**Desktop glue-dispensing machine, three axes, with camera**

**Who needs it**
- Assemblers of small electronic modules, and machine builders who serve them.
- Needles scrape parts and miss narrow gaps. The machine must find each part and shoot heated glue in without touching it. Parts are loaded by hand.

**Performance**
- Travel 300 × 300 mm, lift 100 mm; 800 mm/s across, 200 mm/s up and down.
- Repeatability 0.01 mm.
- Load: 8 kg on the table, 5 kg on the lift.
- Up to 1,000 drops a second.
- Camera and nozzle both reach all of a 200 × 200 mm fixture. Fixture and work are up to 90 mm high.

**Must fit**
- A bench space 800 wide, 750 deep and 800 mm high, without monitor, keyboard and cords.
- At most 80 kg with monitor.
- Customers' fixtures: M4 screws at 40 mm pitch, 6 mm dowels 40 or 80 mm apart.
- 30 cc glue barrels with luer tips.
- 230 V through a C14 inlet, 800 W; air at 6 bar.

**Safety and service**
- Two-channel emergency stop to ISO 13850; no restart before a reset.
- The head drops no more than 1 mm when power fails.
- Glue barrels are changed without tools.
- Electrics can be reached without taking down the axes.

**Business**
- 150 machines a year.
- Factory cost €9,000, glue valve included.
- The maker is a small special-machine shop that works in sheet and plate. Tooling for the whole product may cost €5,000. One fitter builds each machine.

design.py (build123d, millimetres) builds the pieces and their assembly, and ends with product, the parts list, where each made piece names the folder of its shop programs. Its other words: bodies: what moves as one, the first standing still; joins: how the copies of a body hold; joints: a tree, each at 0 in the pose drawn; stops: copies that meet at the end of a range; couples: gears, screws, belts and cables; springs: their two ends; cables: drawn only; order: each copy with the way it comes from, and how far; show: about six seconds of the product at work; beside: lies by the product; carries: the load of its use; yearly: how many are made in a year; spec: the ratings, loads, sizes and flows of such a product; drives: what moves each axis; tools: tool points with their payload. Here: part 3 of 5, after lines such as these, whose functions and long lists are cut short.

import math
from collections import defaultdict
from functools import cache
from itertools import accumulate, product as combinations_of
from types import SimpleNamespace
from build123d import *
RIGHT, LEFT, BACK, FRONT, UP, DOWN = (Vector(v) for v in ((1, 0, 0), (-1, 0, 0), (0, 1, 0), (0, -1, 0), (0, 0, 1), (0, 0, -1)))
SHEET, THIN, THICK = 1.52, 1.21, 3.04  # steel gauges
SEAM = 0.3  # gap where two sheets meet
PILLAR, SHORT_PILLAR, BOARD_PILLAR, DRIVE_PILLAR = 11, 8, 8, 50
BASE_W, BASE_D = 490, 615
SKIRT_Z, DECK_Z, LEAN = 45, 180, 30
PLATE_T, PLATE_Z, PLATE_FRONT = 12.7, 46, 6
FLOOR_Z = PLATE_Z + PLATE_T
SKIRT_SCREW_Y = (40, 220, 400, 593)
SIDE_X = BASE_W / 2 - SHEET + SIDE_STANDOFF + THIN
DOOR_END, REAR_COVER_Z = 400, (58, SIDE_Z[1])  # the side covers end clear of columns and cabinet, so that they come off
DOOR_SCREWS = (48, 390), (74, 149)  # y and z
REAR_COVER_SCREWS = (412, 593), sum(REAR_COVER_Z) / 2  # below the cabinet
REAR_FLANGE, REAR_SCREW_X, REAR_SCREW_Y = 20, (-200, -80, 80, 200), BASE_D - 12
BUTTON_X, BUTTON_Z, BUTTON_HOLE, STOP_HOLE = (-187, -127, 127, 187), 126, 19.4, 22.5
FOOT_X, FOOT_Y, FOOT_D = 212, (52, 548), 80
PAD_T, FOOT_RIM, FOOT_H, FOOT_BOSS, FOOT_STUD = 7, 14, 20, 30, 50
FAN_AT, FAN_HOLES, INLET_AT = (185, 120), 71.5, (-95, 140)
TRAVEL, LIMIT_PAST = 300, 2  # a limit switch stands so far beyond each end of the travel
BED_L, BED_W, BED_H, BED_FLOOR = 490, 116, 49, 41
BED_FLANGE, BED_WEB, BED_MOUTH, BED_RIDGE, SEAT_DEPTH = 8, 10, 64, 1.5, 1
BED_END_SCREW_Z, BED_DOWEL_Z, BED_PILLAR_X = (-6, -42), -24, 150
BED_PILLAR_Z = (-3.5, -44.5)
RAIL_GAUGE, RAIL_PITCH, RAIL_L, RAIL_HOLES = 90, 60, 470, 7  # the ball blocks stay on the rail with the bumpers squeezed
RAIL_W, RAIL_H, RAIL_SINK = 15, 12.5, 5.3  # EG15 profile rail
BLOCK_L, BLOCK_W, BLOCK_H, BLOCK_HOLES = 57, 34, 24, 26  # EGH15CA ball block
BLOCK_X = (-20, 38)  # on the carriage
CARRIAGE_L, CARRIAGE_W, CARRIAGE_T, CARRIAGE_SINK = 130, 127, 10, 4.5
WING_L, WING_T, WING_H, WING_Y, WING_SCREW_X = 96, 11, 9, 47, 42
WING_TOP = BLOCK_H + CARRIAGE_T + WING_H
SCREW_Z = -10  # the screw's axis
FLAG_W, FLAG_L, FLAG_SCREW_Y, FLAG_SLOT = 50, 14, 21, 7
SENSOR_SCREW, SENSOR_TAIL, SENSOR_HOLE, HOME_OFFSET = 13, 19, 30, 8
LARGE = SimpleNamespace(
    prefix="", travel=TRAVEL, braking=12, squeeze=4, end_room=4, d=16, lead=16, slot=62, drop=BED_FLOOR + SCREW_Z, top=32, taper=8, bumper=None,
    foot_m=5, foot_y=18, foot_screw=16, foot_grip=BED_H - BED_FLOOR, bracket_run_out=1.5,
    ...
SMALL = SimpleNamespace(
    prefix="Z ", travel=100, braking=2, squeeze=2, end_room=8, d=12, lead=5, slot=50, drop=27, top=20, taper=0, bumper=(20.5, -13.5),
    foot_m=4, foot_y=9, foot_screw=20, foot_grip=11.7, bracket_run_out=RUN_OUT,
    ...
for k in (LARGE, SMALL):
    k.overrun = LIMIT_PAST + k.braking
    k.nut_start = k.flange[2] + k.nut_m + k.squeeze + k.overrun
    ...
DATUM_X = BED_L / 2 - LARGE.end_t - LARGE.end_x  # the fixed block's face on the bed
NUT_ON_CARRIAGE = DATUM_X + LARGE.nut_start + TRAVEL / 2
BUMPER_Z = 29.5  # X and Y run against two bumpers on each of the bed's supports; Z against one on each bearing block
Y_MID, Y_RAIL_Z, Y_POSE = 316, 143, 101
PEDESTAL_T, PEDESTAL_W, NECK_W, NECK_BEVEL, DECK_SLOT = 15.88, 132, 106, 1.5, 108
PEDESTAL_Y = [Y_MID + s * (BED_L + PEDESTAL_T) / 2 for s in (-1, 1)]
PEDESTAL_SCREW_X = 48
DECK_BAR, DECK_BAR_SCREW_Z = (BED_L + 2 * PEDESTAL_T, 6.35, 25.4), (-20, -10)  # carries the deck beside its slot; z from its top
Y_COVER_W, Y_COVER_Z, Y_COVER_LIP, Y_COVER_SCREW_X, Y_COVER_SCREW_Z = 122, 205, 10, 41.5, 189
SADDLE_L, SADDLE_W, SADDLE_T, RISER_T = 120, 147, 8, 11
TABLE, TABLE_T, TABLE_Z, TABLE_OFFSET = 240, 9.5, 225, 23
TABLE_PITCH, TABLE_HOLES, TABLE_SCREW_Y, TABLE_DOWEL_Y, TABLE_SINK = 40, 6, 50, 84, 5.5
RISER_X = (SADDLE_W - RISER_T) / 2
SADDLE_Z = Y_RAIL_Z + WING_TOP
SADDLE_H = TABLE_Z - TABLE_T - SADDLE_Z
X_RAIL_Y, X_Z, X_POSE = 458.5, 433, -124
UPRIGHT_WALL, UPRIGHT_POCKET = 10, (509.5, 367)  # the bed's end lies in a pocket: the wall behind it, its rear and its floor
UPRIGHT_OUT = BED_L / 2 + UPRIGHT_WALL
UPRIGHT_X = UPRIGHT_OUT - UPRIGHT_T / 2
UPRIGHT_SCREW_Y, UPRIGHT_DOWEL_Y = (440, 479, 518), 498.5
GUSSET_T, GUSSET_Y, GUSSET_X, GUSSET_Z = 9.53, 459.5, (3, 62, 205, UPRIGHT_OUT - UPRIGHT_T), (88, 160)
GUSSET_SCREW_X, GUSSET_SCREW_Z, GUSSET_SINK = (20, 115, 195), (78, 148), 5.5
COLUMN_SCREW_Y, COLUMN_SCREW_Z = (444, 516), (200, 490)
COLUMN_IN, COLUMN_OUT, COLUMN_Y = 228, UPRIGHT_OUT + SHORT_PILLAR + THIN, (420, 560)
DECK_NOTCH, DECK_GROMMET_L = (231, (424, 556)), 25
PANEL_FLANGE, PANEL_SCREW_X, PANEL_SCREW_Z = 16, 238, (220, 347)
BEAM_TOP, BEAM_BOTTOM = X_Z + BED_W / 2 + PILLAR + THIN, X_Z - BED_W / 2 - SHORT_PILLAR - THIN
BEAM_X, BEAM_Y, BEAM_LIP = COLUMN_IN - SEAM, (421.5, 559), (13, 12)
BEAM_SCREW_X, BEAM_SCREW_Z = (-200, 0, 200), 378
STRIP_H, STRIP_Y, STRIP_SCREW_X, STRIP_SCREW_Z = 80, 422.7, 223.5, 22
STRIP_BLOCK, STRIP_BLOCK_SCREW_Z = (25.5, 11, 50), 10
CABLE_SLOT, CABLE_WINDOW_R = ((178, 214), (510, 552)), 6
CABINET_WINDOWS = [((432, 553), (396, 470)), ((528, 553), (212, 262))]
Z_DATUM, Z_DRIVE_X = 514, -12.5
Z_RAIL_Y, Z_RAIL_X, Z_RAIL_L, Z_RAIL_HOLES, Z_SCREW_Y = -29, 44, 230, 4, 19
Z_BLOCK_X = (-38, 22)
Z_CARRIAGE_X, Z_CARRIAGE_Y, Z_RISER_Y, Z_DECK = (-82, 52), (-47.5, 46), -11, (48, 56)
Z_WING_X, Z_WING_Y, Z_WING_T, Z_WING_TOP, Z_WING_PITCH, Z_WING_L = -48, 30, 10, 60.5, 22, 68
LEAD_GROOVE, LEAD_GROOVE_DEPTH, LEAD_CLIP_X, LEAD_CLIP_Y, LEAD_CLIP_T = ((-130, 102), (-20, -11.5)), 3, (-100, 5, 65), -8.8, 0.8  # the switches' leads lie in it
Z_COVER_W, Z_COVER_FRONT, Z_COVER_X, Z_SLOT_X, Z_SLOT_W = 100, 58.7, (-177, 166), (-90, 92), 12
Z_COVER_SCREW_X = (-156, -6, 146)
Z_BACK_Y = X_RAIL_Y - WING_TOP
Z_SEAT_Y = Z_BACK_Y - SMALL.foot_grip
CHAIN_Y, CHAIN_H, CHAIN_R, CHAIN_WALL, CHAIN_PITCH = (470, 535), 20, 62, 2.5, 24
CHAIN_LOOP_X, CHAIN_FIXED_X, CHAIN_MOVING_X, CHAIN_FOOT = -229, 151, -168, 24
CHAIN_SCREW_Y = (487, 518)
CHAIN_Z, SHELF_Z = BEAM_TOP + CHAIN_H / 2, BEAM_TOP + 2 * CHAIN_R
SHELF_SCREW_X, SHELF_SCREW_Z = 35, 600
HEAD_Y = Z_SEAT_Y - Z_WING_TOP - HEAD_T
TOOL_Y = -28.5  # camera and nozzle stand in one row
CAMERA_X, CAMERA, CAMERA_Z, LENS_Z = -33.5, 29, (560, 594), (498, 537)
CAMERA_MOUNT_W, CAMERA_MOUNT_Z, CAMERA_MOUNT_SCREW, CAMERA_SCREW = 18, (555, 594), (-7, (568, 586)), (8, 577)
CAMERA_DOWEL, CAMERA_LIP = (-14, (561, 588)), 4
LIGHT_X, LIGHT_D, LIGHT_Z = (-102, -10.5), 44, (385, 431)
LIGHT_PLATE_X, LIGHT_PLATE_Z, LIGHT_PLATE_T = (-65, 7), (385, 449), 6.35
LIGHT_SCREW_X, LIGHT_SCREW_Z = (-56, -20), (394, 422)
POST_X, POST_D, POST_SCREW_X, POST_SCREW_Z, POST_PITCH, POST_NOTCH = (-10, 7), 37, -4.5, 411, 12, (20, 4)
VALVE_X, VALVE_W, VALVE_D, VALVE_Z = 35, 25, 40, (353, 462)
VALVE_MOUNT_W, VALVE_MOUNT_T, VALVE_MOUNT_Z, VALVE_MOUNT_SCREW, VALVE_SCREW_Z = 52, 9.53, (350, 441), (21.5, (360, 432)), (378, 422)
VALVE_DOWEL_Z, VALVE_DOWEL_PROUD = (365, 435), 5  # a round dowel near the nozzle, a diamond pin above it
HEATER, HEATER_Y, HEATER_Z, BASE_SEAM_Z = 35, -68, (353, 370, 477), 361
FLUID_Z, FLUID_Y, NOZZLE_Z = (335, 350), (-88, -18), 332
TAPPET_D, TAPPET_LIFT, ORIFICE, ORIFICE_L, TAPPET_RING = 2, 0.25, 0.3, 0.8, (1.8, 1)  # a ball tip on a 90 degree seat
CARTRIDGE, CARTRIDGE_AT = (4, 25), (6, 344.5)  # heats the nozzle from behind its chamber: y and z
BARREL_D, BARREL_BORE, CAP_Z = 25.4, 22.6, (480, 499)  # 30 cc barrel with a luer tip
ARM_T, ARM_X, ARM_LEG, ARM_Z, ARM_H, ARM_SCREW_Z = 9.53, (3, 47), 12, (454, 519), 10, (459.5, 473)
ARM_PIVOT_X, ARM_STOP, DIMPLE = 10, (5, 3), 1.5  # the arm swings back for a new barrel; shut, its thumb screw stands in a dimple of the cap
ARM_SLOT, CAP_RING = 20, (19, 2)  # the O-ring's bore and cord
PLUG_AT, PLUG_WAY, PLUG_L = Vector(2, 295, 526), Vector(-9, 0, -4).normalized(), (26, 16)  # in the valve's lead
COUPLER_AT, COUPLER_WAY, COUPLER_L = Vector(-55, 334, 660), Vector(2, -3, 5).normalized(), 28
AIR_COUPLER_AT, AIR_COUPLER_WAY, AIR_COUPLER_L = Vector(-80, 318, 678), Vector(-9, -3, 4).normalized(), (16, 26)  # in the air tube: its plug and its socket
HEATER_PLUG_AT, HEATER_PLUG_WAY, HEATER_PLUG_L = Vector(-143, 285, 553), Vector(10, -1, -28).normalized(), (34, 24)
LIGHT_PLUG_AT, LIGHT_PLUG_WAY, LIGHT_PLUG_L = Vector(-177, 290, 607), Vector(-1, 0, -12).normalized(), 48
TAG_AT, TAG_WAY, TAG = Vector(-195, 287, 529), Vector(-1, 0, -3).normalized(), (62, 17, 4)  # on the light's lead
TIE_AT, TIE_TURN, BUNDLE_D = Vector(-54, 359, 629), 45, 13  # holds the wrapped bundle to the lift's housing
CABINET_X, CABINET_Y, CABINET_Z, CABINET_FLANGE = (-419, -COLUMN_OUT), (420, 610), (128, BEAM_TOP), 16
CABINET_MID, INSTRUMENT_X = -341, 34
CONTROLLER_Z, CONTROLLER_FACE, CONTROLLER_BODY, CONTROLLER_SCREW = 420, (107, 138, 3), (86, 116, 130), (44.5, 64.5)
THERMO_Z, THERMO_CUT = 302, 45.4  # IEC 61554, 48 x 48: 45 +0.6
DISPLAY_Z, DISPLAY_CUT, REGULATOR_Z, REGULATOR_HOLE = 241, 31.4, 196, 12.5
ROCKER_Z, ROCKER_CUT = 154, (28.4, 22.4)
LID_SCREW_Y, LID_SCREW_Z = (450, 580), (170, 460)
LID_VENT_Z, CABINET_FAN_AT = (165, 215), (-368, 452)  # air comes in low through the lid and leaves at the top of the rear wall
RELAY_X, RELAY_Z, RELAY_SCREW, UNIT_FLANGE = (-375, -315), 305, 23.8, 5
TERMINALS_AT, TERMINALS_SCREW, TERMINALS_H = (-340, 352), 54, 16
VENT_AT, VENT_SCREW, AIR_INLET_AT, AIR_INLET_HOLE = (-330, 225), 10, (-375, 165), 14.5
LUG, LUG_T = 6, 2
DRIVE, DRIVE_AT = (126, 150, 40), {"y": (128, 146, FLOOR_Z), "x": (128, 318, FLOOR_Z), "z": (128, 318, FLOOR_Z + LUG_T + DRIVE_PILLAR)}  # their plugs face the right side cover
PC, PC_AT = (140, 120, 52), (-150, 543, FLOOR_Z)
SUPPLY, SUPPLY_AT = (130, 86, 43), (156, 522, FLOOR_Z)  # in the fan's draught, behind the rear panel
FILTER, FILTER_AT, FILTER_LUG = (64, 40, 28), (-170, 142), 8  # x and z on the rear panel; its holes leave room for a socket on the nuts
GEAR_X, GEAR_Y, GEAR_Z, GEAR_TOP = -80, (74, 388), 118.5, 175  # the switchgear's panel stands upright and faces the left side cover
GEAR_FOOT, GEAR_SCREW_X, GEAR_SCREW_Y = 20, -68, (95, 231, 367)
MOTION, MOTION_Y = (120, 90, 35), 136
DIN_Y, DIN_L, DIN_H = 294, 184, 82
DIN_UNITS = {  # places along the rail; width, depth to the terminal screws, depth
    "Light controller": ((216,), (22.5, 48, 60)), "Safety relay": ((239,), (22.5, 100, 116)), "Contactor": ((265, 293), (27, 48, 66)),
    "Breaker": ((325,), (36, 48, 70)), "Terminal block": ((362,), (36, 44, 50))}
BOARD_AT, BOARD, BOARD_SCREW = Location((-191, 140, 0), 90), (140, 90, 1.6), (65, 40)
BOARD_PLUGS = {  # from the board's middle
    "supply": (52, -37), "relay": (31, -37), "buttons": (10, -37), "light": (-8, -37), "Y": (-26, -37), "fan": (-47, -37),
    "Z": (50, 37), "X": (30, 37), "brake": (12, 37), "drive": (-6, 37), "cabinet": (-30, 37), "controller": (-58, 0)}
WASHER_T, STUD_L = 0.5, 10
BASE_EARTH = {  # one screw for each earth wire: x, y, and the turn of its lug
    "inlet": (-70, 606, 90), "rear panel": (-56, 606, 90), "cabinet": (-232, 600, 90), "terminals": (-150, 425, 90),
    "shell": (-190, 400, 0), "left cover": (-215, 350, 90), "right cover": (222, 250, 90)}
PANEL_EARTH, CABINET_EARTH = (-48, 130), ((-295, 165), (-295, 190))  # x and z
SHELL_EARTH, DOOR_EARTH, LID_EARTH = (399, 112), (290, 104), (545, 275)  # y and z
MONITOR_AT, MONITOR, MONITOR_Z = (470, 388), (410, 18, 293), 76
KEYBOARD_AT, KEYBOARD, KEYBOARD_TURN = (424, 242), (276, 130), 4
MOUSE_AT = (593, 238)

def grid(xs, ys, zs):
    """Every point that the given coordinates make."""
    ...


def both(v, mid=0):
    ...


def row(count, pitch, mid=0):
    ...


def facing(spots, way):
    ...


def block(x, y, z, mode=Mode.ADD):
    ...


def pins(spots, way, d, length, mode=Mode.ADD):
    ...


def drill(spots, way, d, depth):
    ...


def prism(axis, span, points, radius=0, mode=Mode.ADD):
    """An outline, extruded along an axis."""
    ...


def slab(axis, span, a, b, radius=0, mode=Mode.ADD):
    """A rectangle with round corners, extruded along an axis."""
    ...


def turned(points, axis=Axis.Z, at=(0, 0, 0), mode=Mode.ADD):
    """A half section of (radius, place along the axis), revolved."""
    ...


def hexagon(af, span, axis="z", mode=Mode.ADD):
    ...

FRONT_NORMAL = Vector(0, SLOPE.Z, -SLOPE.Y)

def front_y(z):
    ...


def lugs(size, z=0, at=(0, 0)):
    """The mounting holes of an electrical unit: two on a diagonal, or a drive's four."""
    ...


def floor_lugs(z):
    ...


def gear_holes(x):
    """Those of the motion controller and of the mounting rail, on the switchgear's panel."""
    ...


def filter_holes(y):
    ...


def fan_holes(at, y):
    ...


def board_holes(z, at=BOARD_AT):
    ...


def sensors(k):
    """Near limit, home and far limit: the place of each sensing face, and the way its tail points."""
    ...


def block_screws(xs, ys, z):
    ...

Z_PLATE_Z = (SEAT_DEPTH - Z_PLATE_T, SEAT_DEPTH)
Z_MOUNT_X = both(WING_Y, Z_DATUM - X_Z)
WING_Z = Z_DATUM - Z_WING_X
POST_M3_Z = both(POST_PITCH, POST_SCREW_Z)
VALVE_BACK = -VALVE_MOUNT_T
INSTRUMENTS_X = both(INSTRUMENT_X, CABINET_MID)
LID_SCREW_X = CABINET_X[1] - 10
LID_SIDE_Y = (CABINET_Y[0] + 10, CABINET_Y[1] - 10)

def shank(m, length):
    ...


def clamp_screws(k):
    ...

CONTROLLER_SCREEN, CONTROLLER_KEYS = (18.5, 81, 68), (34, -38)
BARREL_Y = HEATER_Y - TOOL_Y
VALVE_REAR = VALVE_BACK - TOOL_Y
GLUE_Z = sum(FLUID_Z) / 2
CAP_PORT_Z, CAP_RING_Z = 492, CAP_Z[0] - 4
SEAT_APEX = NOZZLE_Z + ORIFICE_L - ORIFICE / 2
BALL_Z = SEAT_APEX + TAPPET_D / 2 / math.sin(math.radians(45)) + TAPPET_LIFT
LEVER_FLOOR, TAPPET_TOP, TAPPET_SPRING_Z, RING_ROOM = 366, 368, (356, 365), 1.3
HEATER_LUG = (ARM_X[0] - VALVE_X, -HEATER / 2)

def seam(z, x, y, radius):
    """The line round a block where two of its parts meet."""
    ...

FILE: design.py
@cache
def make_tappet():
    r, collar = TAPPET_D / 2, TAPPET_SPRING_Z[1]
    with BuildPart() as tappet:
        with BuildSketch(Plane.XZ):
            with BuildLine():
                stem = Polyline((r, BALL_Z), (r, collar), (3, collar), (3, TAPPET_TOP - 1), (r, TAPPET_TOP), (0, TAPPET_TOP), (0, BALL_Z - r))
                RadiusArc(stem @ 1, stem @ 0, -r)
            make_face()
        revolve(axis=Axis.Z)
    return tappet.part


@cache
def make_tappet_spring():
    low, top = TAPPET_SPRING_Z
    with BuildPart() as spring:
        turned([(2, low), (3, low), (3, top), (2, top)])
    return spring.part


@cache
def make_nozzle_heater():  # a cartridge with its Pt100
    (d, length), at = CARTRIDGE, grid(-HEATER / 2, *CARTRIDGE_AT)
    with BuildPart() as cartridge:
        pins(at, RIGHT, d, length)
        pins(at, LEFT, d + 1, 2)
    return cartridge.part


@cache
def make_fluid_box():
    (low, top), w, (front, rear) = FLUID_Z, HEATER / 2, (y - TOOL_Y for y in FLUID_Y)
    with BuildPart() as box:
        prism("y", (front, rear), [(-9, low), (9, low), (w, low + 7), (w, top - 3), (10, top), (-10, top), (-w, top - 3), (-w, low + 7)])
        drill(grid(0, front, GLUE_Z), BACK, 2.5, -front)  # the glue's way
        drill(grid(0, front, GLUE_Z), BACK, 6, 6)
        drill(grid(0, BARREL_Y, top), DOWN, 4, top - GLUE_Z)
        drill(grid(0, 0, low), UP, 4, 10)
        drill(grid(0, 0, low), UP, TAPPET_D + 0.1, top - low)
        drill(grid(0, 0, top), DOWN, TAPPET_D + 1.6 * TAPPET_RING[1], RING_ROOM)  # the tappet's ring is squeezed by a fifth
        drill(grid(-w, *CARTRIDGE_AT), RIGHT, *CARTRIDGE)
    return box.part


@cache
def make_cleaning_plug():
    with BuildPart() as plug:
        hexagon(9, (0, 4))
        pins(grid(0, 0, 0), DOWN, 6, 6)
    return plug.part


@cache
def make_nozzle():
    top = FLUID_Z[0]
    with BuildPart() as nozzle:
        turned([(ORIFICE / 2, NOZZLE_Z), (2, NOZZLE_Z), (5, top - 1), (5, top), (2, top), (2, SEAT_APEX + 2), (ORIFICE / 2, NOZZLE_Z + ORIFICE_L)])
    return nozzle.part


@cache
def make_heater():
    _, low, top = HEATER_Z
    with BuildPart() as heater:
        slab("z", (low, top), both(HEATER / 2), both(HEATER / 2), 1.5)
        block(both(8), (HEATER / 2, VALVE_REAR - VALVE_D - BARREL_Y), (low + 10, VALVE_Z[1] - 10))
        block(HEATER_LUG, (ARM_T / 2, HEATER / 2), (ARM_Z[0], top))
        drill(grid(HEATER_LUG[0] + ARM_LEG / 2, ARM_T / 2, ARM_SCREW_Z), BACK, 4, 9)
        drill(grid(0, 0, low), UP, BARREL_D + 0.2, top - low)
    return heater.part


@cache
def make_heater_base():
    low, top, _ = HEATER_Z
    with BuildPart() as base:
        slab("z", (low, top), both(HEATER / 2), both(HEATER / 2), 1.5)
        seam(BASE_SEAM_Z, both(HEATER / 2), both(HEATER / 2), 1.5)
        pins(grid(0, 0, low), DOWN, 10, low - FLUID_Z[1])
        turned([(0, FLUID_Z[1]), (2.1, FLUID_Z[1]), (2.1, low + 3), (BARREL_D / 2 + 0.1, low + 9), (BARREL_D / 2 + 0.1, top), (0, top)], mode=Mode.SUBTRACT)
    return base.part


@cache
def make_barrel():
    tip, cone, top = FLUID_Z[1] - 5, HEATER_Z[0] + 4, HEATER_Z[2]
    with BuildPart() as barrel:
        slab("z", (top, CAP_Z[0]), (-19.5, 19.5), both(15), 6)
        turned([(0, tip), (2.02, tip), (2.02, cone), (BARREL_D / 2, cone + 6), (BARREL_D / 2, top), (0, top)])
        turned([(0, tip), (1.1, tip), (1.1, cone + 1), (BARREL_BORE / 2, cone + 7), (BARREL_BORE / 2, CAP_Z[0]), (0, CAP_Z[0])], mode=Mode.SUBTRACT)
    return barrel.part


@cache
def make_barrel_cap():
    (low, top), plug, groove = CAP_Z, BARREL_BORE / 2 - 0.1, BARREL_BORE / 2 - 0.8 * CAP_RING[1]  # the ring is squeezed by a fifth
    with BuildPart() as cap:
        turned([(0, low - 8), (plug - 1, low - 8), (plug, low - 7), (plug, CAP_RING_Z - 1.35), (groove, CAP_RING_Z - 1.35), (groove, CAP_RING_Z + 1.35), (plug, CAP_RING_Z + 1.35),
                (plug, low), (13, low), (13, top - 1), (12, top), (0, top)])
        drill(grid(0, 0, low - 8), UP, 3, CAP_PORT_Z - low + 9.5)
        drill(grid(0, 0, CAP_PORT_Z), RIGHT, 3, 13)
        drill(grid(0, 0, top), DOWN, 5.2, DIMPLE)
        drill(grid(12, 0, CAP_PORT_Z), LEFT, 5, 6.5)
        block((12, 14), both(6), both(6, CAP_PORT_Z), Mode.SUBTRACT)
    return cap.part


@cache
def make_o_ring(bore, cord):
    with BuildPart() as ring:
        Torus((bore + cord) / 2, cord / 2)
    return ring.part


@cache
def make_air_elbow():
    with BuildPart() as elbow:
        pins(grid(12, 0, CAP_PORT_Z), RIGHT, 9, 13)
        pins(grid(12, 0, CAP_PORT_Z), LEFT, 5, 5)
        pins(grid(20, 4, CAP_PORT_Z), FRONT, 11, 16.5)
        pins(grid(20, -12.5, CAP_PORT_Z), FRONT, 8, 2)  # the collet and its release ring
        pins(grid(20, -14.5, CAP_PORT_Z), FRONT, 12, 1.5)
        drill(grid(7, 0, CAP_PORT_Z), RIGHT, 3, 14)
        drill(grid(20, 1, CAP_PORT_Z), FRONT, 3, 17)
        drill(grid(20, -16, CAP_PORT_Z), BACK, 6.1, 10)
    return elbow.part


@cache
def make_thumb_screw():
    with BuildPart() as screw:
        turned(shank(5, 25) + [(4, 0), (4, 4), (6, 5), (6, 20), (5, 21), (0, 21)])
        with PolarLocations(6.2, 14):
            with Locations((0, 0, 13)):
                Cylinder(0.6, 18, mode=Mode.SUBTRACT)
    return screw.part


@cache
def make_camera():
    low, top = CAMERA_Z
    with BuildPart() as camera:
        slab("z", CAMERA_Z, both(CAMERA / 2), both(CAMERA / 2), 2)
        drill(grid(0, 0, low), UP, 25.4, 5)  # C-mount
        drill(grid(CAMERA / 2, both(CAMERA_SCREW[0]), CAMERA_SCREW[1]), LEFT, 3, 7)
    return camera.part


@cache
def make_camera_plug():
    with BuildPart() as plug:
        slab("z", (CAMERA_Z[1], CAMERA_Z[1] + 22), (-6, 11), both(7), 2)
        pins(grid(3, 0, CAMERA_Z[1] + 22), UP, 9, 14)
    return plug.part


@cache
def make_lens():
    (low, step), top = LENS_Z, CAMERA_Z[0]
    with BuildPart() as lens:
        turned([(0, low + 3), (14, low + 3), (15, low), (17.5, low), (17.5, low + 13), (16.8, low + 13), (16.8, low + 15), (17.5, low + 15), (17.5, step - 2), (16, step - 2),
                (16, step + 2), (17, step + 2), (17, step + 6), (14.2, step + 6), (14.2, top), (12.7, top), (12.7, top + 4), (0, top + 4)])
        pins(grid(-16, 0, low + 22), LEFT, 4, 6)
    return lens.part


@cache
def make_light():  # x and y as on the head plate
    (left, right), rear = LIGHT_X, -LIGHT_PLATE_T
    with BuildPart() as light:
        slab("y", (rear - LIGHT_D, rear), LIGHT_X, LIGHT_Z, 1)
        for z, way in zip(LIGHT_Z, (1, -1)):
            block(both(16, CAMERA_X), both(16, TOOL_Y), (z, z + 2 * way), Mode.SUBTRACT)
        for y in row(5, 7, TOOL_Y):
            block((left, left + 10), both(1.5, y), LIGHT_Z, Mode.SUBTRACT)
        drill(grid(LIGHT_SCREW_X, rear, LIGHT_SCREW_Z), FRONT, 3, 6.5)
    return light.part

# ---------------------------------------------------------------- Bought: on the bench
@cache
def make_monitor():
    (w, d, h), low = MONITOR, MONITOR_Z
    with BuildPart() as monitor:
        slab("y", (0, d), both(w / 2), (low, low + h), 3)
        slab("y", (d, d + 18), both(130), (low + 30, low + 200), 20)
        block(both(w / 2 - 12), (0, 3), (low + 16, low + h - 13), Mode.SUBTRACT)
        block(both(26), (0, 1), (low + 2, low + 6), Mode.SUBTRACT)
        slab("z", (12, low + 60), both(12.5), (d - 6, d + 18), 4)
        turned([(0, 0), (96, 0), (96, 4), (88, 7), (55, 13), (22, 20), (0, 21)], at=(0, d + 2, 0))
    return monitor.part


@cache
def make_keyboard_tray():
    with BuildPart() as tray:
        slab("z", (0, 5), both(KEYBOARD[0] / 2), both(KEYBOARD[1] / 2), 8)
    return tray.part


@cache
def make_keyboard():
    (w, d), pitch = KEYBOARD, 18.6
    with BuildPart() as keyboard:
        slab("z", (5, 14), both(w / 2), both(d / 2), 8)
        slab("z", (14, 22), both(w / 2), (d / 2 - 17, d / 2), 8)
        with BuildSketch(Plane.XY.offset(14)):
            with Locations(*[(x, y) for y in row(5, pitch, 2) for x in row(14, pitch)], *[(x, 2 - 3 * pitch) for x in row(14, pitch) if not -3 * pitch < x < 2 * pitch]):
                RectangleRounded(15.5, 15.5, 2)
            with Locations((-pitch / 2, 2 - 3 * pitch)):
                RectangleRounded(5 * pitch - 3, 15.5, 2)
        extrude(amount=5)
    return keyboard.part


@cache
def make_mouse_base():
    with BuildPart() as base:
        with BuildSketch():
            SlotOverall(92, 56, rotation=90)
        extrude(amount=8)
    return base.part


@cache
def make_mouse():
    with BuildPart() as mouse:
        for z, length, width in ((8, 92, 56), (16, 87, 53), (23, 68, 42), (27, 36, 22)):
            with BuildSketch(Plane.XY.offset(z)):
                SlotOverall(length, width, rotation=90)
        loft()
        pins(grid(-3, 20, 19), RIGHT, 18, 6)
    return mouse.part


# ---------------------------------------------------------------- Where each copy stands, and the step that puts it there
# Screws of the axes, the head and the fan go in with medium thread lock. Clinch nuts, studs and standoffs are pressed in before the sheets are coated.
AT, BODIES, JOINS = defaultdict(list), defaultdict(list), []


class Kit:
    """Places copies on one body, in the coordinates of one frame."""

    def __init__(self, frame=Location(), body="frame"):
        self.frame, self.body = frame, body

    def at(self, place):
        return Kit(self.frame * place, self.body)

    def point(self, p):
        return (self.frame * Pos(Vector(p))).position

    def way(self, v):
        return [round(c, 6) + 0.0 for c in self.point(v) - self.frame.position]

    def place(self, piece, places=(Location(),)):
        first = len(AT[piece])
        AT[piece] += [self.frame * p for p in places]
        names = [f"{piece}-{i + 1}" for i in range(first, len(AT[piece]))]
        BODIES[self.body] += names
        return names

    def step(self, names, side, travel):
        return {"put": names, "from": self.way(side), "travel": travel}

    def path(self, names, *moves):
        return {"put": names, "path": [self.way(move) for move in moves]}

    def put(self, piece, side, travel, places=(Location(),), into=None, join="press"):
        names = self.place(piece, places)
        JOINS.extend([name, into, join] for name in names if into)
        return self.step(names, side, travel)

    def screws(self, head, m, length, spots, way, reach=4):
        return self.put(f"{head} screw M{m}x{length}", -way, length + reach, facing(spots, -way))

    def clinch(self, m, spots, way, sheet):
        """Nuts on the side of the sheet to which way points."""
        return self.put(f"Clinch nut M{m}", way, 4, facing(spots, way), sheet)

    def dowels(self, d, length, spots, way, into):
        return self.put(f"Dowel {d}x{length}", way, length + 2, facing(spots, way), into)

    def group(self, name, steps, side, travel):
        return [{"group": name, "steps": steps}, self.step(["@" + name], side, travel)]


def first(kit, piece, place=Location()):
    return {"put": kit.place(piece, [place])}


def spots(points):
    return [Pos(p) for p in points]


def screw_drive(name, k, still, moving, travelled, seat):
    """Bearing blocks, ball screw, coupling and motor of one axis, built up one after the other on its seat; and the names of its parts."""
    p, spin, floor = k.prefix, Kit(still.frame, name + " screw"), still.at(Pos(0, 0, -k.drop))
    piece = lambda text: p + text if p else text.capitalize()
    slide, hub = Kit(still.frame * Pos(k.nut_start + travelled, 0, 0), moving), spin.at(Pos(k.coupling_x, 0, 0) * Rot(90, 0, 0))
    along, back = facing(grid(0, 0, 0), RIGHT)[0], facing(grid(0, 0, 0), LEFT)[0]
    inside, far, flange_face = Pos(-k.fixed_t, 0, 0), Pos(k.far_x, 0, 0), Pos(k.motor_x, 0, 0) * Rot(k.motor_turn, 0, 0)
    n = SimpleNamespace()
    (n.screw,), (n.nut,), (n.bracket,) = spin.place(piece("ball screw")), slide.place(piece("ball nut")), slide.place(piece("nut bracket"))
    pair = still.place(piece("thrust bearing outer ring"), [inside * along]) + spin.place(piece("thrust bearing inner ring"), [inside * along])
    tail = still.place(piece("end bearing outer ring"), [far * along]) + spin.place(piece("end bearing inner ring"), [far * along])
    (n.motor,), (n.rotor,), (n.coupling,) = still.place(piece("servo motor"), [flange_face]), spin.place(piece("servo rotor"), [flange_face]), hub.place(piece("coupling"))
    JOINS.extend([[tail[1], n.screw, "press"], [n.coupling, n.screw, "clamp"], [n.coupling, n.rotor, "clamp"]])
    bumpers = [still.put(bumper, way, 30, facing(grid(x, *k.bumper), way)) for bumper, x, way in (("Long bumper", 0, RIGHT), ("Short bumper", k.end_x, LEFT))] if k.bumper else []
    n.runner, n.bumpers = n.bracket, [step["put"][0] for step in bumpers]
    feet = [floor.screws("Cap", k.foot_m, k.foot_screw, grid(x, both(k.foot_y), -k.foot_grip), UP) for x in k.block_x]
    under = -k.bracket[1] - SHEET
    return n, [
        floor.put("Proximity switch", UP, 70, [Location((x, y, 0), 90 - 90 * tail) for x, y, tail in sensors(k)]),
        floor.screws("Cap", 3, 10, [Vector(x + tail * SENSOR_SCREW, y, 4) for x, y, tail in sensors(k)], DOWN),
        floor.dowels(5, 12, grid(k.block_x[0], 0, -6), UP, seat),
        *still.group(name + " fixed bearing", [
            first(still, piece("fixed block")),
            still.step(pair, LEFT, k.fixed_t),
            still.put(piece("bearing cap"), LEFT, 10, [Plane((-k.fixed_t, 0, 0), BACK, LEFT).location]),
            still.screws("Cap", 3, 10, grid(-k.fixed_t - THICK, both(k.cap_screw), both(k.cap_screw)), RIGHT),
            *bumpers[:1]], UP, 70),
        feet[0],
        {"group": name + " screw", "steps": [
            {"put": [n.screw, n.nut]},
            slide.step([n.bracket], RIGHT, k.end_x - travelled),
            slide.screws("Cap", k.nut_m, k.nut_screw, grid(-k.flange[2], both(k.nut_holes[0]), both(k.nut_holes[1])), RIGHT),
            slide.put("Flag", DOWN, 10, [Pos(k.nut[1] / 2, 0, under)]),
            slide.screws("Button", 3, 6, grid(k.nut[1] / 2, both(FLAG_SCREW_Y), under), UP)]},
        still.path([f"@{name} screw"], RIGHT * (k.fixed_t + k.end_l + 3), UP * 90),
        still.path(spin.place(piece("locknut"), [inside * back]), LEFT * (k.end_l + 3), UP * 70),
        *still.group(name + " end support", [first(still, piece("end block"), Pos(k.end_x, 0, 0)), *bumpers[1:]], RIGHT, 40),
        feet[1],
        still.step(tail, RIGHT, 25),
        still.put(piece("bearing cap"), RIGHT, 20, [Plane((k.end_x + k.end_t, 0, 0), BACK, RIGHT).location]),
        still.screws("Button", 3, 8, grid(k.end_x + k.end_t + THICK, both(k.cap_screw), both(k.cap_screw)), LEFT),
        still.put(piece("motor bracket"), UP, 70, [Pos(k.motor_x, 0, 0)]),
        feet[2],
        still.step([n.coupling], LEFT, 130),
        still.step([n.motor, n.rotor], LEFT, 130),
        still.screws("Cap", k.motor_m, k.motor_screw, grid(k.motor_x - k.motor_flange, both(k.motor_hole), both(k.motor_hole)), RIGHT),
        hub.screws("Cap", *k.clamp[:2], clamp_screws(k), FRONT, 25)]  # last, so that the coupling is shut free of strain


def linear_module(name, bed, moving, pose):
    """The module that X and Y share."""
    slide, (seat,) = Kit(bed.frame * Pos(pose, 0, 0), moving), bed.place("Bed")
    steps = [
        {"put": [seat]},
        bed.put("Rail", UP, 20, spots(grid(0, both(RAIL_GAUGE / 2), 0))),
        bed.screws("Cap", 4, 16, grid(row(RAIL_HOLES, RAIL_PITCH), both(RAIL_GAUGE / 2), RAIL_H - RAIL_SINK), DOWN)]
    names, drive = screw_drive(name, LARGE, bed.at(Pos(DATUM_X, 0, SCREW_Z)), moving, pose + TRAVEL / 2, seat)
    (names.runner,), sunk = slide.place("Carriage", [Pos(0, 0, BLOCK_H)]), BLOCK_H + CARRIAGE_T - CARRIAGE_SINK
    return names, steps + drive + [
        *(slide.put("Ball block", RIGHT, BED_L / 2 - pose + 70, spots(grid(x, both(RAIL_GAUGE / 2), 0))) for x in BLOCK_X),
        slide.step([names.runner], UP, 20),
        slide.screws("Cap", 4, 10, block_screws(BLOCK_X, both(RAIL_GAUGE / 2), sunk), DOWN),
        slide.screws("Cap", 4, 16, grid([NUT_ON_CARRIAGE + x for x in LARGE.bracket_x], both(LARGE.bracket_y), sunk), DOWN),
        slide.dowels(5, 12, grid(0, both(WING_Y), WING_TOP - 6), UP, names.runner)]


def support(name, bed, parts, end, piece, place, foot, wall, screw, more=()):
    """A pedestal or an upright with its dowels and bumpers, and the screws that draw it against one end of a bed."""
    (plate,), x = base.place(piece, [place]), end.X * BED_L / 2
    bumpers = bed.put("Carriage bumper", -end, 10, facing(grid(x, both(RAIL_GAUGE / 2), BUMPER_Z), -end))
    parts.bumpers.append(bumpers["put"][0])
    return [*bed.group(name, [{"put": [plate]}, bed.dowels(5, 12, grid(x + 6 * end.X, both(RAIL_GAUGE / 2), BED_DOWEL_Z), -end, plate), bumpers,
                              base.dowels(6, 16, grid(*foot, FLOOR_Z + 10), DOWN, plate), *more], end, 90),
            bed.screws("Cap", 6, screw, grid(x + end.X * wall, both(RAIL_GAUGE / 2), BED_END_SCREW_Z), -end)]


def panel(x, y, z, out, body="frame"):
    return Kit(Plane((x, y, z), FRONT if out.X else RIGHT, out).location, body)


def in_line(body, at, way, halves, lengths):
    """A plug and its socket, mouth to mouth on a cable."""
    kit = Kit(body=body)
    return kit.step(kit.place(halves[0], facing([at], way)) + kit.place(halves[1], facing([at + way * sum(lengths)], -way)), FRONT, 30)


def middle(opening):
    return [sum(span) / 2 for span in opening]


def earth_stud(inside, t, sheet):
    """A stud clinched in a sheet at a spot masked from the paint, and on it a toothed washer, one lug and a nut."""
    return [inside.put("Earth stud", DOWN, 12, [Pos(0, 0, -t)], sheet), inside.put("Toothed washer", UP, 12), inside.put("Earth lug", UP, 12, [Pos(0, 0, WASHER_T)]),
            inside.put("Nut M4", UP, 12, [Pos(0, 0, WASHER_T + 1)])]


def fan(at, y, t):
    """On the inside of a rear wall of the thickness t."""
    return [panel(at[0], y - t, at[1], FRONT).put("Fan", UP, 30), base.screws("Button", 4, 30, fan_holes(at, y), FRONT),
            base.put("Nut M4", FRONT, 10, facing(fan_holes(at, y - t - 25), FRONT))]


base, table, carriage = Kit(), Kit(Pos(0, Y_MID - Y_POSE, SADDLE_Z), "table"), Kit(Pos(X_POSE, 0, 0), "carriage")
y_bed = Kit(Plane((0, Y_MID, Y_RAIL_Z), FRONT, UP).location)
x_bed = Kit(Plane((0, X_RAIL_Y, X_Z), RIGHT, FRONT).location)
z_bed = Kit(Plane((X_POSE, Z_SEAT_Y, Z_DATUM), DOWN, FRONT).location, "carriage")
z_slide, head = Kit(z_bed.frame, "head"), Kit(Pos(X_POSE, HEAD_Y, 0), "head")
z_drive = z_bed.at(Pos(Z_DRIVE_X, Z_SCREW_Y, SMALL.drop))

# The base plate and its electrics
gear = lambda y: panel(GEAR_X, y, GEAR_Z, LEFT)
motion_screws, rail_screws = gear_holes(GEAR_X)
earth_points = [Location((x, y, FLOOR_Z), turn) for x, y, turn in BASE_EARTH.values()]
order = [
    first(base, "Base plate"),
    base.put("Gusset", UP, 20, [Location((0, GUSSET_Y, 0), turn) for turn in (0, 180)]),
    base.screws("Cap", 5, 20, grid([s * x for s in (-1, 1) for x in GUSSET_SCREW_X], GUSSET_Y, PLATE_Z + GUSSET_SINK), UP),  # tightened when the bridge stands
    base.put("Servo drive", UP, 70, spots([DRIVE_AT["y"], DRIVE_AT["x"]])),
    base.put("Computer", UP, 70, [Pos(PC_AT)]),
    base.put("Power supply", UP, 70, [Pos(SUPPLY_AT)]),
    base.put("Drive pillar", UP, 60, spots(lugs(DRIVE, FLOOR_Z + LUG_T, DRIVE_AT["x"]))),
    base.put("Servo drive", UP, 70, [Pos(DRIVE_AT["z"])]),
    base.put("Toothed washer", UP, 10, earth_points),
    base.put("Earth lug", UP, 10, [Pos(0, 0, WASHER_T) * p for p in earth_points]),
    *base.group("switchgear", [
        first(base, "Switchgear panel"),
        base.clinch(4, sum(gear_holes(GEAR_X + SHEET), []), RIGHT, "Switchgear panel-1"),
        gear(MOTION_Y).put("Motion controller", UP, 20),
        gear(DIN_Y).put("Mounting rail", UP, 20),
        base.screws("Button", 4, 6, [p + LEFT * LUG_T for p in motion_screws] + [p + LEFT for p in rail_screws], RIGHT),
        *(gear(y).put(piece, UP, 30, into="Mounting rail-1", join="snap") for piece, (places, _) in DIN_UNITS.items() for y in places)], UP, 130),
    base.screws("Cap", 4, 10, floor_lugs(FLOOR_Z + LUG_T) + lugs(DRIVE, DRIVE_AT["z"][2] + LUG_T, DRIVE_AT["z"]) + grid(GEAR_SCREW_X, GEAR_SCREW_Y, FLOOR_Z + SHEET)
                + [p.position + UP * (WASHER_T + 1) for p in earth_points], DOWN),
    base.put("Board pillar", UP, 10, spots(board_holes(FLOOR_Z))),
    base.put("IO board", UP, 110, [Pos(0, 0, FLOOR_Z + BOARD_PILLAR) * BOARD_AT]),
    base.screws("Button", 3, 6, board_holes(FLOOR_Z + BOARD_PILLAR + BOARD[2]), DOWN)]

# The table's module on its pedestals
y_parts, steps = linear_module("y", y_bed, "table", Y_POSE)
for name, y, end in (("rear pedestal", PEDESTAL_Y[1], LEFT), ("front pedestal", PEDESTAL_Y[0], RIGHT)):
    steps += support(name, y_bed, y_parts, end, "Pedestal", Pos(0, y, 0), (0, y), PEDESTAL_T, 30)
for way in (LEFT, RIGHT):
    steps += [base.put("Deck bar", way, 20, [Pos(way.X * (PEDESTAL_W + DECK_BAR[1]) / 2, Y_MID, DECK_Z - SHEET)]),
              base.screws("Cap", 4, 16, grid(way.X * (PEDESTAL_W / 2 + DECK_BAR[1]), PEDESTAL_Y, [DECK_Z - SHEET + z for z in DECK_BAR_SCREW_Z]), -way)]
order += [*base.group("table module", steps, UP, 120), base.screws("Cap", 6, 20, grid(both(PEDESTAL_SCREW_X), PEDESTAL_Y, PLATE_Z + 6.5), UP)]

# The shell with its buttons, and the rear panel
buttons, stop = [panel(x, front_y(BUTTON_Z), BUTTON_Z, FRONT_NORMAL) for x in BUTTON_X], panel(0, front_y(BUTTON_Z), BUTTON_Z, FRONT_NORMAL)
steps = [first(base, "Base shell")]
steps += [base.put("Standoff", -way, 15, facing(grid(way.X * (BASE_W / 2 - SHEET), *screws), way), "Base shell-1")
          for way in (LEFT, RIGHT) for screws in (DOOR_SCREWS, REAR_COVER_SCREWS)]
steps += earth_stud(panel(SHEET - BASE_W / 2, *SHELL_EARTH, RIGHT), SHEET, "Base shell-1")
for button in buttons:
    steps += [button.put("Push button", UP, 35), button.put("Button nut", DOWN, 32, [Pos(0, 0, -SHEET - 3)])]
steps += [stop.put("Stop guard", UP, 10), stop.put("Stop button", UP, 60), stop.put("Stop nut", DOWN, 36, [Pos(0, 0, -SHEET - 4)])]
for way in (RIGHT, LEFT):
    edge = Location((way.X * DECK_NOTCH[0], DECK_NOTCH[1][1] - SEAM - DECK_GROMMET_L / 2, DECK_Z), 90 - 90 * way.X)
    steps.append(base.put("Deck grommet", way, 30, [edge], "Base shell-1", "glue"))
order += [
    *base.group("shell", steps, UP, 170),
    *(base.screws("Button", 4, 10, grid(-way.X * BASE_W / 2, SKIRT_SCREW_Y, PLATE_Z + PLATE_T / 2), way) for way in (RIGHT, LEFT)),
    *base.group("rear", [
        first(base, "Rear panel"),
        base.clinch(4, grid(REAR_SCREW_X, REAR_SCREW_Y, DECK_Z - 2 * SHEET), DOWN, "Rear panel-1"),
        panel(INLET_AT[0], BASE_D, INLET_AT[1], BACK).put("Mains inlet", UP, 30, into="Rear panel-1", join="snap"),
        *earth_stud(panel(PANEL_EARTH[0], BASE_D - SHEET, PANEL_EARTH[1], FRONT), SHEET, "Rear panel-1"),
        panel(FILTER_AT[0], BASE_D - SHEET, FILTER_AT[1], FRONT).put("Mains filter", UP, 30),
        base.screws("Button", 4, 8, filter_holes(BASE_D), FRONT),
        base.put("Nut M4", FRONT, 40, facing(filter_holes(BASE_D - SHEET - LUG_T), FRONT)),
        *fan(FAN_AT, BASE_D, SHEET)], BACK, 50),
    base.screws("Button", 4, 10, grid(REAR_SCREW_X, BASE_D, PLATE_Z + PLATE_T / 2), FRONT),
    base.screws("Button", 4, 6, grid(REAR_SCREW_X, REAR_SCREW_Y, DECK_Z), DOWN)]

# Saddle, cover and table
order += [
    table.put("Saddle", UP, 30),
    table.screws("Cap", 5, 16, grid(both(WING_Y), both(WING_SCREW_X), SADDLE_T), DOWN),
    table.dowels(5, 12, grid(both(RISER_X), 0, SADDLE_H - 8), UP, "Saddle-1"),
    base.put("Table axis cover", UP, 45),
    base.screws("Button", 3, 6, grid(both(Y_COVER_SCREW_X), PEDESTAL_Y[0] - PEDESTAL_T / 2 - SHEET, Y_COVER_SCREW_Z), BACK),
    base.screws("Button", 3, 6, grid(both(Y_COVER_SCREW_X), PEDESTAL_Y[1], Y_COVER_Z), DOWN),
    table.put("Table", UP, 20, [Pos(0, TABLE_OFFSET, SADDLE_H)]),
    table.screws("Cap", 5, 12, grid(both(RISER_X), both(TABLE_SCREW_Y), SADDLE_H + TABLE_T - TABLE_SINK), DOWN)]

# The bridge
x_parts, steps = linear_module("x", x_bed, "carriage", X_POSE)
for piece, way in (("Left upright", LEFT), ("Upright", RIGHT)):
    holder = Pos(way.X * BED_L / 2, STRIP_Y, X_Z) * Rot(0, 90 - 90 * way.X, 0)
    steps += support(piece.lower(), x_bed, x_parts, way, piece, Pos(way.X * UPRIGHT_X, 0, 0), (way.X * UPRIGHT_X, UPRIGHT_DOWEL_Y), UPRIGHT_WALL, 25, [
        base.put("Strip block", -way, 30, [holder]),
        base.screws("Cap", 4, 20, grid(way.X * UPRIGHT_OUT, STRIP_Y + STRIP_BLOCK[1] / 2, both(STRIP_BLOCK_SCREW_Z, X_Z)), -way),
        base.put("Short pillar", way, 10, facing(grid(way.X * UPRIGHT_OUT, COLUMN_SCREW_Y, COLUMN_SCREW_Z), way))])
hood_screws = grid(both(BED_PILLAR_X), X_RAIL_Y - BED_PILLAR_Z[0], 0)
tray_screws = grid(both(BED_PILLAR_X), X_RAIL_Y - BED_PILLAR_Z[1], 0)
steps += [
    base.put("Pillar", UP, 10, facing([p + UP * (X_Z + BED_W / 2) for p in hood_screws], UP)),
    base.put("Short pillar", DOWN, 10, facing([p + UP * (X_Z - BED_W / 2) for p in tray_screws], DOWN))]
order += [
    *base.group("bridge", steps, UP, 180),
    base.screws("Cap", 8, 20, grid(both(UPRIGHT_X), UPRIGHT_SCREW_Y, PLATE_Z + 8.2), UP),
    *(base.screws("Cap", 5, 30, grid(way.X * (UPRIGHT_OUT - GUSSET_SINK), GUSSET_Y, GUSSET_SCREW_Z), -way) for way in (LEFT, RIGHT)),
    base.put("Beam strip", FRONT, 30, [Plane((0, STRIP_Y, X_Z), RIGHT, FRONT).location]),
    base.screws("Button", 3, 8, grid(both(STRIP_SCREW_X), STRIP_Y - THICK, both(STRIP_SCREW_Z, X_Z)), BACK),
    *base.group("tray", [first(base, "Beam tray"), base.clinch(4, grid(BEAM_SCREW_X, BEAM_Y[1] - 2 * THIN, BEAM_SCREW_Z), FRONT, "Beam tray-1")], DOWN, 30),
    base.screws("Button", 5, 6, [p + UP * BEAM_BOTTOM for p in tray_screws], UP),
    *base.group("hood", [first(base, "Beam hood"), base.clinch(4, grid(CHAIN_FIXED_X - CHAIN_FOOT / 2, CHAIN_SCREW_Y, BEAM_TOP - THIN), DOWN, "Beam hood-1")], UP, 145),
    base.put("Hood grommet", UP, 10, [Pos(*middle(CABLE_SLOT), BEAM_TOP)], "Beam hood-1", "snap"),
    base.screws("Button", 5, 8, [p + UP * BEAM_TOP for p in hood_screws], DOWN),
    base.screws("Button", 4, 6, grid(BEAM_SCREW_X, BEAM_Y[1], BEAM_SCREW_Z), FRONT)]

# The feet
for i, p in enumerate(grid(both(FOOT_X), FOOT_Y, 0), 1):
    foot = base.at(Pos(p))
    order += foot.group(f"foot {i}", [
        first(foot, "Foot", Pos(0, 0, PAD_T)),
        foot.put("Foot pad", DOWN, 10, into=f"Foot-{i}", join="glue"),
        foot.put("Foot stud", UP, 25, [Pos(0, 0, FLOOR_Z - 0.2)]),
        foot.put("Foot nut", UP, 35, [Pos(0, 0, PAD_T + FOOT_H)]),
        foot.put("Foot nut", UP, 20, [Pos(0, 0, PLATE_Z - 6)])], DOWN, 15)

# Corner covers and columns
COLUMN_MID = sum(COLUMN_Y) / 2
for i, (side, way) in enumerate((("Left", LEFT), ("Right", RIGHT)), 1):
    sides = list(zip(COLUMN_Y, (BACK, FRONT)))
    order += [
        base.put("Corner cover", way, 30, [Pos(0, 0, sum(REAR_COVER_Z)) * Rot(0, 180, 0) if way.X < 0 else Location()]),
        base.screws("Button", 4, 8, grid(way.X * SIDE_X, *REAR_COVER_SCREWS), -way),
        base.put(f"{side} column", way, 70),
        *base.group(f"{side.lower()} panel", [
            first(base, "Column panel", Location((0, COLUMN_MID, 0), 90 - 90 * way.X)),
            *(base.clinch(4, grid(way.X * PANEL_SCREW_X, y + 2 * THIN * inward.Y, PANEL_SCREW_Z), inward, f"Column panel-{i}") for y, inward in sides)], -way, 30),
        *(base.screws("Button", 4, 6, grid(way.X * PANEL_SCREW_X, y, PANEL_SCREW_Z), inward) for y, inward in sides)]
order.append(base.screws("Button", 5, 6, grid(COLUMN_OUT, COLUMN_SCREW_Y, COLUMN_SCREW_Z), LEFT))

# The cabinet
face, back = (lambda x, z: panel(x, CABINET_Y[0], z, FRONT)), (lambda x, z: panel(x, CABINET_Y[1] - THIN, z, FRONT))
controller, display, regulator, rocker = face(CABINET_MID, CONTROLLER_Z), face(INSTRUMENTS_X[1], DISPLAY_Z), face(INSTRUMENTS_X[1], REGULATOR_Z), face(CABINET_MID, ROCKER_Z)
air_inlet, screen = panel(AIR_INLET_AT[0], CABINET_Y[1], AIR_INLET_AT[1], BACK), Pos(0, CONTROLLER_SCREEN[0], CONTROLLER_FACE[2] - 2)
keys = spots(grid(both(CONTROLLER_KEYS[0]), CONTROLLER_KEYS[1], CONTROLLER_FACE[2]))
flange_screws = grid(RELAY_X, CABINET_Y[1], both(RELAY_SCREW, RELAY_Z)) + grid(both(TERMINALS_SCREW, TERMINALS_AT[0]), CABINET_Y[1], TERMINALS_AT[1])
controller_screws = grid(both(CONTROLLER_SCREW[0]), both(CONTROLLER_SCREW[1]), 0)
order += [
    *base.group("cabinet", [
        first(base, "Cabinet"),
        base.clinch(3, grid(CABINET_X[0] + 2 * THIN, LID_SIDE_Y, LID_SCREW_Z), RIGHT, "Cabinet-1"),
        *(base.clinch(3, grid(LID_SCREW_X, LID_SCREW_Y, z + 2 * THIN * way.Z), way, "Cabinet-1") for z, way in zip(CABINET_Z, (UP, DOWN))),
        controller.clinch(3, [p + DOWN * THIN for p in controller_screws], DOWN, "Cabinet-1"),
        *(step for at in CABINET_EARTH for step in earth_stud(back(*at), THIN, "Cabinet-1"))], LEFT, 50),
    base.screws("Button", 5, 8, grid(CABINET_X[1] - THIN, COLUMN_SCREW_Y, COLUMN_SCREW_Z), RIGHT),
    *(base.put(piece, LEFT, 25, [Plane((CABINET_X[1] - THIN, *middle(opening)), FRONT, LEFT).location], "Left column-1", "snap")
      for piece, opening in zip(("Upper grommet", "Lower grommet"), CABINET_WINDOWS)),
    *fan(CABINET_FAN_AT, CABINET_Y[1], THIN),
    *(back(x, RELAY_Z).put("Solid-state relay", UP, 15) for x in RELAY_X),
    {"put": back(*TERMINALS_AT).place("Terminal strip"), "path": [list(FRONT * 30), list(LEFT * 150)]},
    base.screws("Button", 4, 10, flange_screws, FRONT),
    base.put("Nut M4", FRONT, 25, facing([p + FRONT * (THIN + UNIT_FLANGE) for p in flange_screws], FRONT)),
    back(*VENT_AT).put("Vent valve", UP, 15),
    base.screws("Button", 4, 8, grid(both(VENT_SCREW, VENT_AT[0]), CABINET_Y[1], VENT_AT[1]), FRONT),
    air_inlet.put("Air filter", DOWN, 20),
    air_inlet.put("Bulkhead nut", UP, 20),
    regulator.put("Regulator", DOWN, 25),
    regulator.put("Regulator nut", UP, 25),
    regulator.put("Regulator knob", UP, 15, into="Regulator-1"),
    controller.step(controller.place("Jet controller") + controller.place("Controller bezel", [screen]) + controller.place("Controller screen", [screen * Pos(0, 0, 1)])
                    + controller.place("Jet key", keys[:1]) + controller.place("Power key", keys[1:]), UP, 140),
    controller.screws("Button", 3, 8, [p + UP * CONTROLLER_FACE[2] for p in controller_screws], DOWN),
    *(face(x, THERMO_Z).put("Temperature controller", UP, 70, into="Cabinet-1", join="snap") for x in INSTRUMENTS_X),
    display.step(display.place("Pressure switch") + display.place("Pressure screen", [Pos(0, 3.5, 7)]), UP, 35),
    rocker.step(rocker.place("Mains switch") + rocker.place("Rocker"), UP, 30),
    *base.group("lid", [first(base, "Cabinet lid"), *earth_stud(panel(CABINET_X[0] + THIN, *LID_EARTH, RIGHT), THIN, "Cabinet lid-1")], LEFT, 170),
    base.screws("Button", 3, 6, grid(CABINET_X[0], LID_SIDE_Y, LID_SCREW_Z), RIGHT),
    *(base.screws("Button", 3, 6, grid(LID_SCREW_X, LID_SCREW_Y, z), way) for z, way in zip(CABINET_Z, (UP, DOWN)))]
JOINS += [["Pressure switch-1", "Cabinet-1", "snap"], ["Mains switch-1", "Cabinet-1", "snap"], ["Pressure screen-1", "Pressure switch-1", "glue"]]

# The lift is built on its plate on the bench, and then hung on the carriage
clips = grid(LEAD_CLIP_X, LEAD_CLIP_Y, SEAT_DEPTH)
z_parts, steps = screw_drive("z", SMALL, z_drive, "head", 0, "Z plate-1")
order += [
    *z_bed.group("lift", [
        first(z_bed, "Z plate"),
        z_bed.put("Z rail", UP, 20, [Pos(Z_RAIL_X, Z_RAIL_Y, 0)]),
        z_bed.screws("Cap", 4, 16, grid(row(Z_RAIL_HOLES, RAIL_PITCH, Z_RAIL_X), Z_RAIL_Y, RAIL_H - RAIL_SINK), DOWN),
        z_bed.put("Lead clip", UP, 20, spots(clips)),
        z_bed.screws("Button", 3, 6, [p + UP * LEAD_CLIP_T for p in clips], DOWN),
        *steps], UP, 20),
    z_bed.screws("Cap", 5, 16, grid(Z_MOUNT_X, both(WING_SCREW_X), SEAT_DEPTH - 6.5), DOWN),
    *(z_slide.put("Ball block", RIGHT, 240, [Pos(x, Z_RAIL_Y, 0)]) for x in Z_BLOCK_X),
    z_slide.put("Z carriage", UP, 40),
    z_slide.screws("Cap", 4, 30, block_screws(Z_BLOCK_X, [Z_RAIL_Y], Z_DECK[1] - 6.5), DOWN),
    z_slide.screws("Cap", 4, 12, grid([Z_DRIVE_X + SMALL.nut_start + x for x in SMALL.bracket_x], both(SMALL.bracket_y, Z_SCREW_Y), Z_DECK[1] - 4.2), DOWN),
    z_slide.dowels(5, 12, grid(Z_WING_X, both(Z_WING_Y), Z_WING_TOP - 7), UP, "Z carriage-1"),
    z_bed.put("Z housing", UP, 80),
    *(z_bed.screws("Button", 3, 6, grid(Z_COVER_SCREW_X, -way.Y * Z_COVER_W / 2, sum(Z_PLATE_Z) / 2), way) for way in (BACK, FRONT)),
    panel(X_POSE + Z_COVER_W / 2, TIE_AT.Y, TIE_AT.Z, RIGHT, "carriage").put("Tie mount", UP, 20, into="Z housing-1", join="glue"),
    *carriage.group("chain bracket", [
        first(carriage, "Chain bracket"),
        carriage.clinch(4, grid(CHAIN_MOVING_X - CHAIN_FOOT / 2 - X_POSE, CHAIN_SCREW_Y, SHELF_Z - THICK), DOWN, "Chain bracket-1")], BACK, 30),
    carriage.screws("Button", 4, 10, grid(both(SHELF_SCREW_X), Z_BACK_Y + THICK, SHELF_SCREW_Z), FRONT),
    base.step(base.place("Chain run") + Kit(body="carriage").place("Chain loop"), BACK, 70),
    base.screws("Button", 4, 8, grid(CHAIN_FIXED_X - CHAIN_FOOT / 2, CHAIN_SCREW_Y, BEAM_TOP + CHAIN_WALL), DOWN),
    carriage.screws("Button", 4, 8, grid(CHAIN_MOVING_X - CHAIN_FOOT / 2 - X_POSE, CHAIN_SCREW_Y, SHELF_Z + CHAIN_WALL), DOWN)]

# The head
optics, valve, barrel = head.at(Pos(CAMERA_X, TOOL_Y, 0)), head.at(Pos(VALVE_X, TOOL_Y, 0)), head.at(Pos(VALVE_X, HEATER_Y, 0))
cap, pivot = barrel.at(Rot(0, 0, -20)), head.at(Pos(ARM_PIVOT_X, HEATER_Y, ARM_Z[1] - ARM_H))
post_face = -LIGHT_PLATE_T - POST_D
lower_pin, upper_pin = grid(VALVE_X, VALVE_BACK - VALVE_DOWEL_PROUD, VALVE_DOWEL_Z)
valve_parts = [name for piece in ("Valve body", "Piezo stack", "Valve lever", "Tappet spring", "Fluid box", "Nozzle heater", "Nozzle") for name in valve.place(piece)]
valve_parts += Kit(valve.frame, "tappet").place("Tappet") + valve.place("Tappet seal", [Pos(0, 0, FLUID_Z[1] - RING_ROOM / 2)])

valve_parts += valve.place("Cleaning plug", facing(grid(0, FLUID_Y[0] - TOOL_Y, GLUE_Z), FRONT)) + barrel.place("Barrel heater") + barrel.place("Heater base")
order += [
    head.put("Head plate", FRONT, 20),
    head.screws("Cap", 5, 12, grid(both(Z_WING_Y), 5.2, both(Z_WING_PITCH, WING_Z)), BACK),
    *head.group("camera", [
        {"put": optics.place("Camera") + optics.place("Camera plug")},
        optics.put("Lens", DOWN, 10),
        head.put("Camera mount", RIGHT, 10),
        head.dowels(4, 10, grid(CAMERA_DOWEL[0], -5, CAMERA_DOWEL[1]), BACK, "Camera mount-1"),
        head.screws("Cap", 3, 20, grid(CAMERA_X + CAMERA / 2 + CAMERA_MOUNT_W - 3.2, both(CAMERA_SCREW[0], TOOL_Y), CAMERA_SCREW[1]), LEFT)], FRONT, 30),
    head.screws("Cap", 4, 45, grid(CAMERA_MOUNT_SCREW[0], TOOL_Y - CAMERA / 2 + 4.5, CAMERA_MOUNT_SCREW[1]), BACK),
    *head.group("light", [
        first(head, "Coaxial light"),
        head.put("Light plate", BACK, 10),
        head.screws("Cap", 3, 8, grid(LIGHT_SCREW_X, -3.3, LIGHT_SCREW_Z), FRONT)], FRONT, 30),
    head.put("Light post", FRONT, 50),
    head.screws("Cap", 4, 50, grid(POST_SCREW_X, post_face, POST_SCREW_Z), BACK),
    head.screws("Cap", 3, 45, grid(POST_SCREW_X, post_face + 4.5, POST_M3_Z), BACK),
    *head.group("valve", [
        {"put": valve_parts},
        *head.group("valve mount", [
            first(head, "Valve mount", Pos(VALVE_X, 0, 0)),
            head.dowels(4, 20, [lower_pin], BACK, "Valve mount-1"),
            head.put("Diamond pin", BACK, 22, [Plane(upper_pin, RIGHT, BACK).location], "Valve mount-1")], BACK, 10),  # its lands stand square to the line between the pins
        head.screws("Cap", 4, 12, grid(VALVE_X, -4.2, VALVE_SCREW_Z), FRONT)], FRONT, 60),
    head.screws("Cap", 4, 16, grid(both(VALVE_MOUNT_SCREW[0], VALVE_X), VALVE_BACK, VALVE_MOUNT_SCREW[1]), BACK, 90),
    in_line("head", HEATER_PLUG_AT, HEATER_PLUG_WAY, ("Heater plug", "Heater socket"), HEATER_PLUG_L),
    barrel.put("Barrel", UP, 140, into="Fluid box-1"),  # the luer cone wedges in its socket
    *barrel.group("cap", [first(cap, "Barrel cap"), cap.put("Cap ring", DOWN, 10, [Pos(0, 0, CAP_RING_Z)]), cap.put("Air elbow", RIGHT, 10)], UP, 20),
    head.put("Barrel post", FRONT, 30, [Pos(0, HEATER_Y, 0)]),
    head.screws("Cap", 4, 16, grid(ARM_X[0] + ARM_LEG / 2, HEATER_Y - ARM_T / 2, ARM_SCREW_Z), BACK),
    Kit(head.frame, "barrel arm").put("Barrel arm", UP, 30, [Pos(0, HEATER_Y, 0)]),
    pivot.put("Shoulder screw", UP, 30),
    Kit(barrel.frame, "thumb screw").put("Thumb screw", UP, 30, [Pos(0, 0, CAP_Z[1] - DIMPLE + 25)]),
    in_line("head", PLUG_AT, PLUG_WAY, ("Valve plug", "Valve socket"), PLUG_L),
    in_line("carriage", AIR_COUPLER_AT, AIR_COUPLER_WAY, ("Air plug", "Air socket"), AIR_COUPLER_L),
    Kit(body="carriage").put("Lead coupler", FRONT, 30, facing([COUPLER_AT], COUPLER_WAY)),
    *(Kit(body="head").put(piece, LEFT, 60, [Plane(at, BACK.cross(way), way).location])
      for piece, at, way in (("Light plug", LIGHT_PLUG_AT, LIGHT_PLUG_WAY), ("Lead tag", TAG_AT, TAG_WAY)))]

# The side covers go on last: the board, the drives and the switchgear are reached behind them
for side, way in (("Left", LEFT), ("Right", RIGHT)):
    order += [*base.group(f"{side.lower()} cover", [first(base, f"{side} side cover"), *earth_stud(panel(way.X * (SIDE_X - THIN), *DOOR_EARTH, -way), THIN, f"{side} side cover-1")], way, 30),
              base.screws("Button", 4, 8, grid(way.X * SIDE_X, *DOOR_SCREWS), -way)]

# On the bench
monitor, keyboard, mouse = Kit(Pos(*MONITOR_AT, 0)), Kit(Location((*KEYBOARD_AT, 0), KEYBOARD_TURN)), Kit(Pos(*MOUSE_AT, 0))
BESIDE = [monitor.place("Monitor") + monitor.place("Monitor screen", [Plane((0, 3, MONITOR_Z + MONITOR[2] / 2 + 1.5), RIGHT, FRONT).location]),
          keyboard.place("Keyboard") + keyboard.place("Keyboard tray"), mouse.place("Mouse") + mouse.place("Mouse base")]
order += [base.step(names, UP, 40) for names in BESIDE]


# ---------------------------------------------------------------- Cables and tubes
def laid(body, d, *corners):
    """Straight runs between the corners, each turned at a radius of a little over three diameters."""
    p, out = [Vector(c) for c in corners], []
    ways = [(b - a).normalized() for a, b in zip(p, p[1:])]
    out.append((p[0], ways[0]))
    for corner, a, b in zip(p[1:], ways, ways[1:]):
        back = (3 * d + 1) * math.tan(math.radians(a.get_angle(b) / 2))
        out += [(corner - a * back, a), (corner + b * back, b)]
    out.append((p[-1], ways[-1]))
    return [[body, [round(c, 1) for c in at], [round(c, 3) for c in way]] for i, (at, way) in enumerate(out) if not i or (at - out[i - 1][0]).length > 1]


def hung(body, *points, start=None, end=None):
    """A free curve through the points."""
    p = [Vector(c) for c in points]
    ways = [((at - p[max(i - 1, 0)]).normalized() if i else Vector()) + ((p[i + 1] - at).normalized() if i < len(p) - 1 else Vector()) for i, at in enumerate(p)]
    ways[0], ways[-1] = Vector(start or ways[0]), Vector(end or ways[-1])
    return [[body, [round(c, 1) for c in at], [round(c, 3) for c in way.normalized()]] for at, way in zip(p, ways)]


def cable(d, finish, *runs):
    return {"d": d, "finish": finish, "through": [point for run in runs for point in run]}


def fixed(d, finish, *corners):
    return cable(d, finish, laid("frame", d, *corners))


HIGH, LOW = GEAR_Z + DIN_H / 2 + 16, GEAR_Z - DIN_H / 2 - 16  # the lanes above and below the switchgear
DRIVE_Z = FLOOR_Z + DRIVE[2] / 2


def from_board(name, z, offset=0):
    """Up out of a plug of the board."""
    x, y = BOARD_PLUGS[name]
    plug = (BOARD_AT * Pos(x + offset, y, FLOOR_Z + BOARD_PILLAR + BOARD[2] + 7)).position
    return [plug, (plug.X, plug.Y, z)]
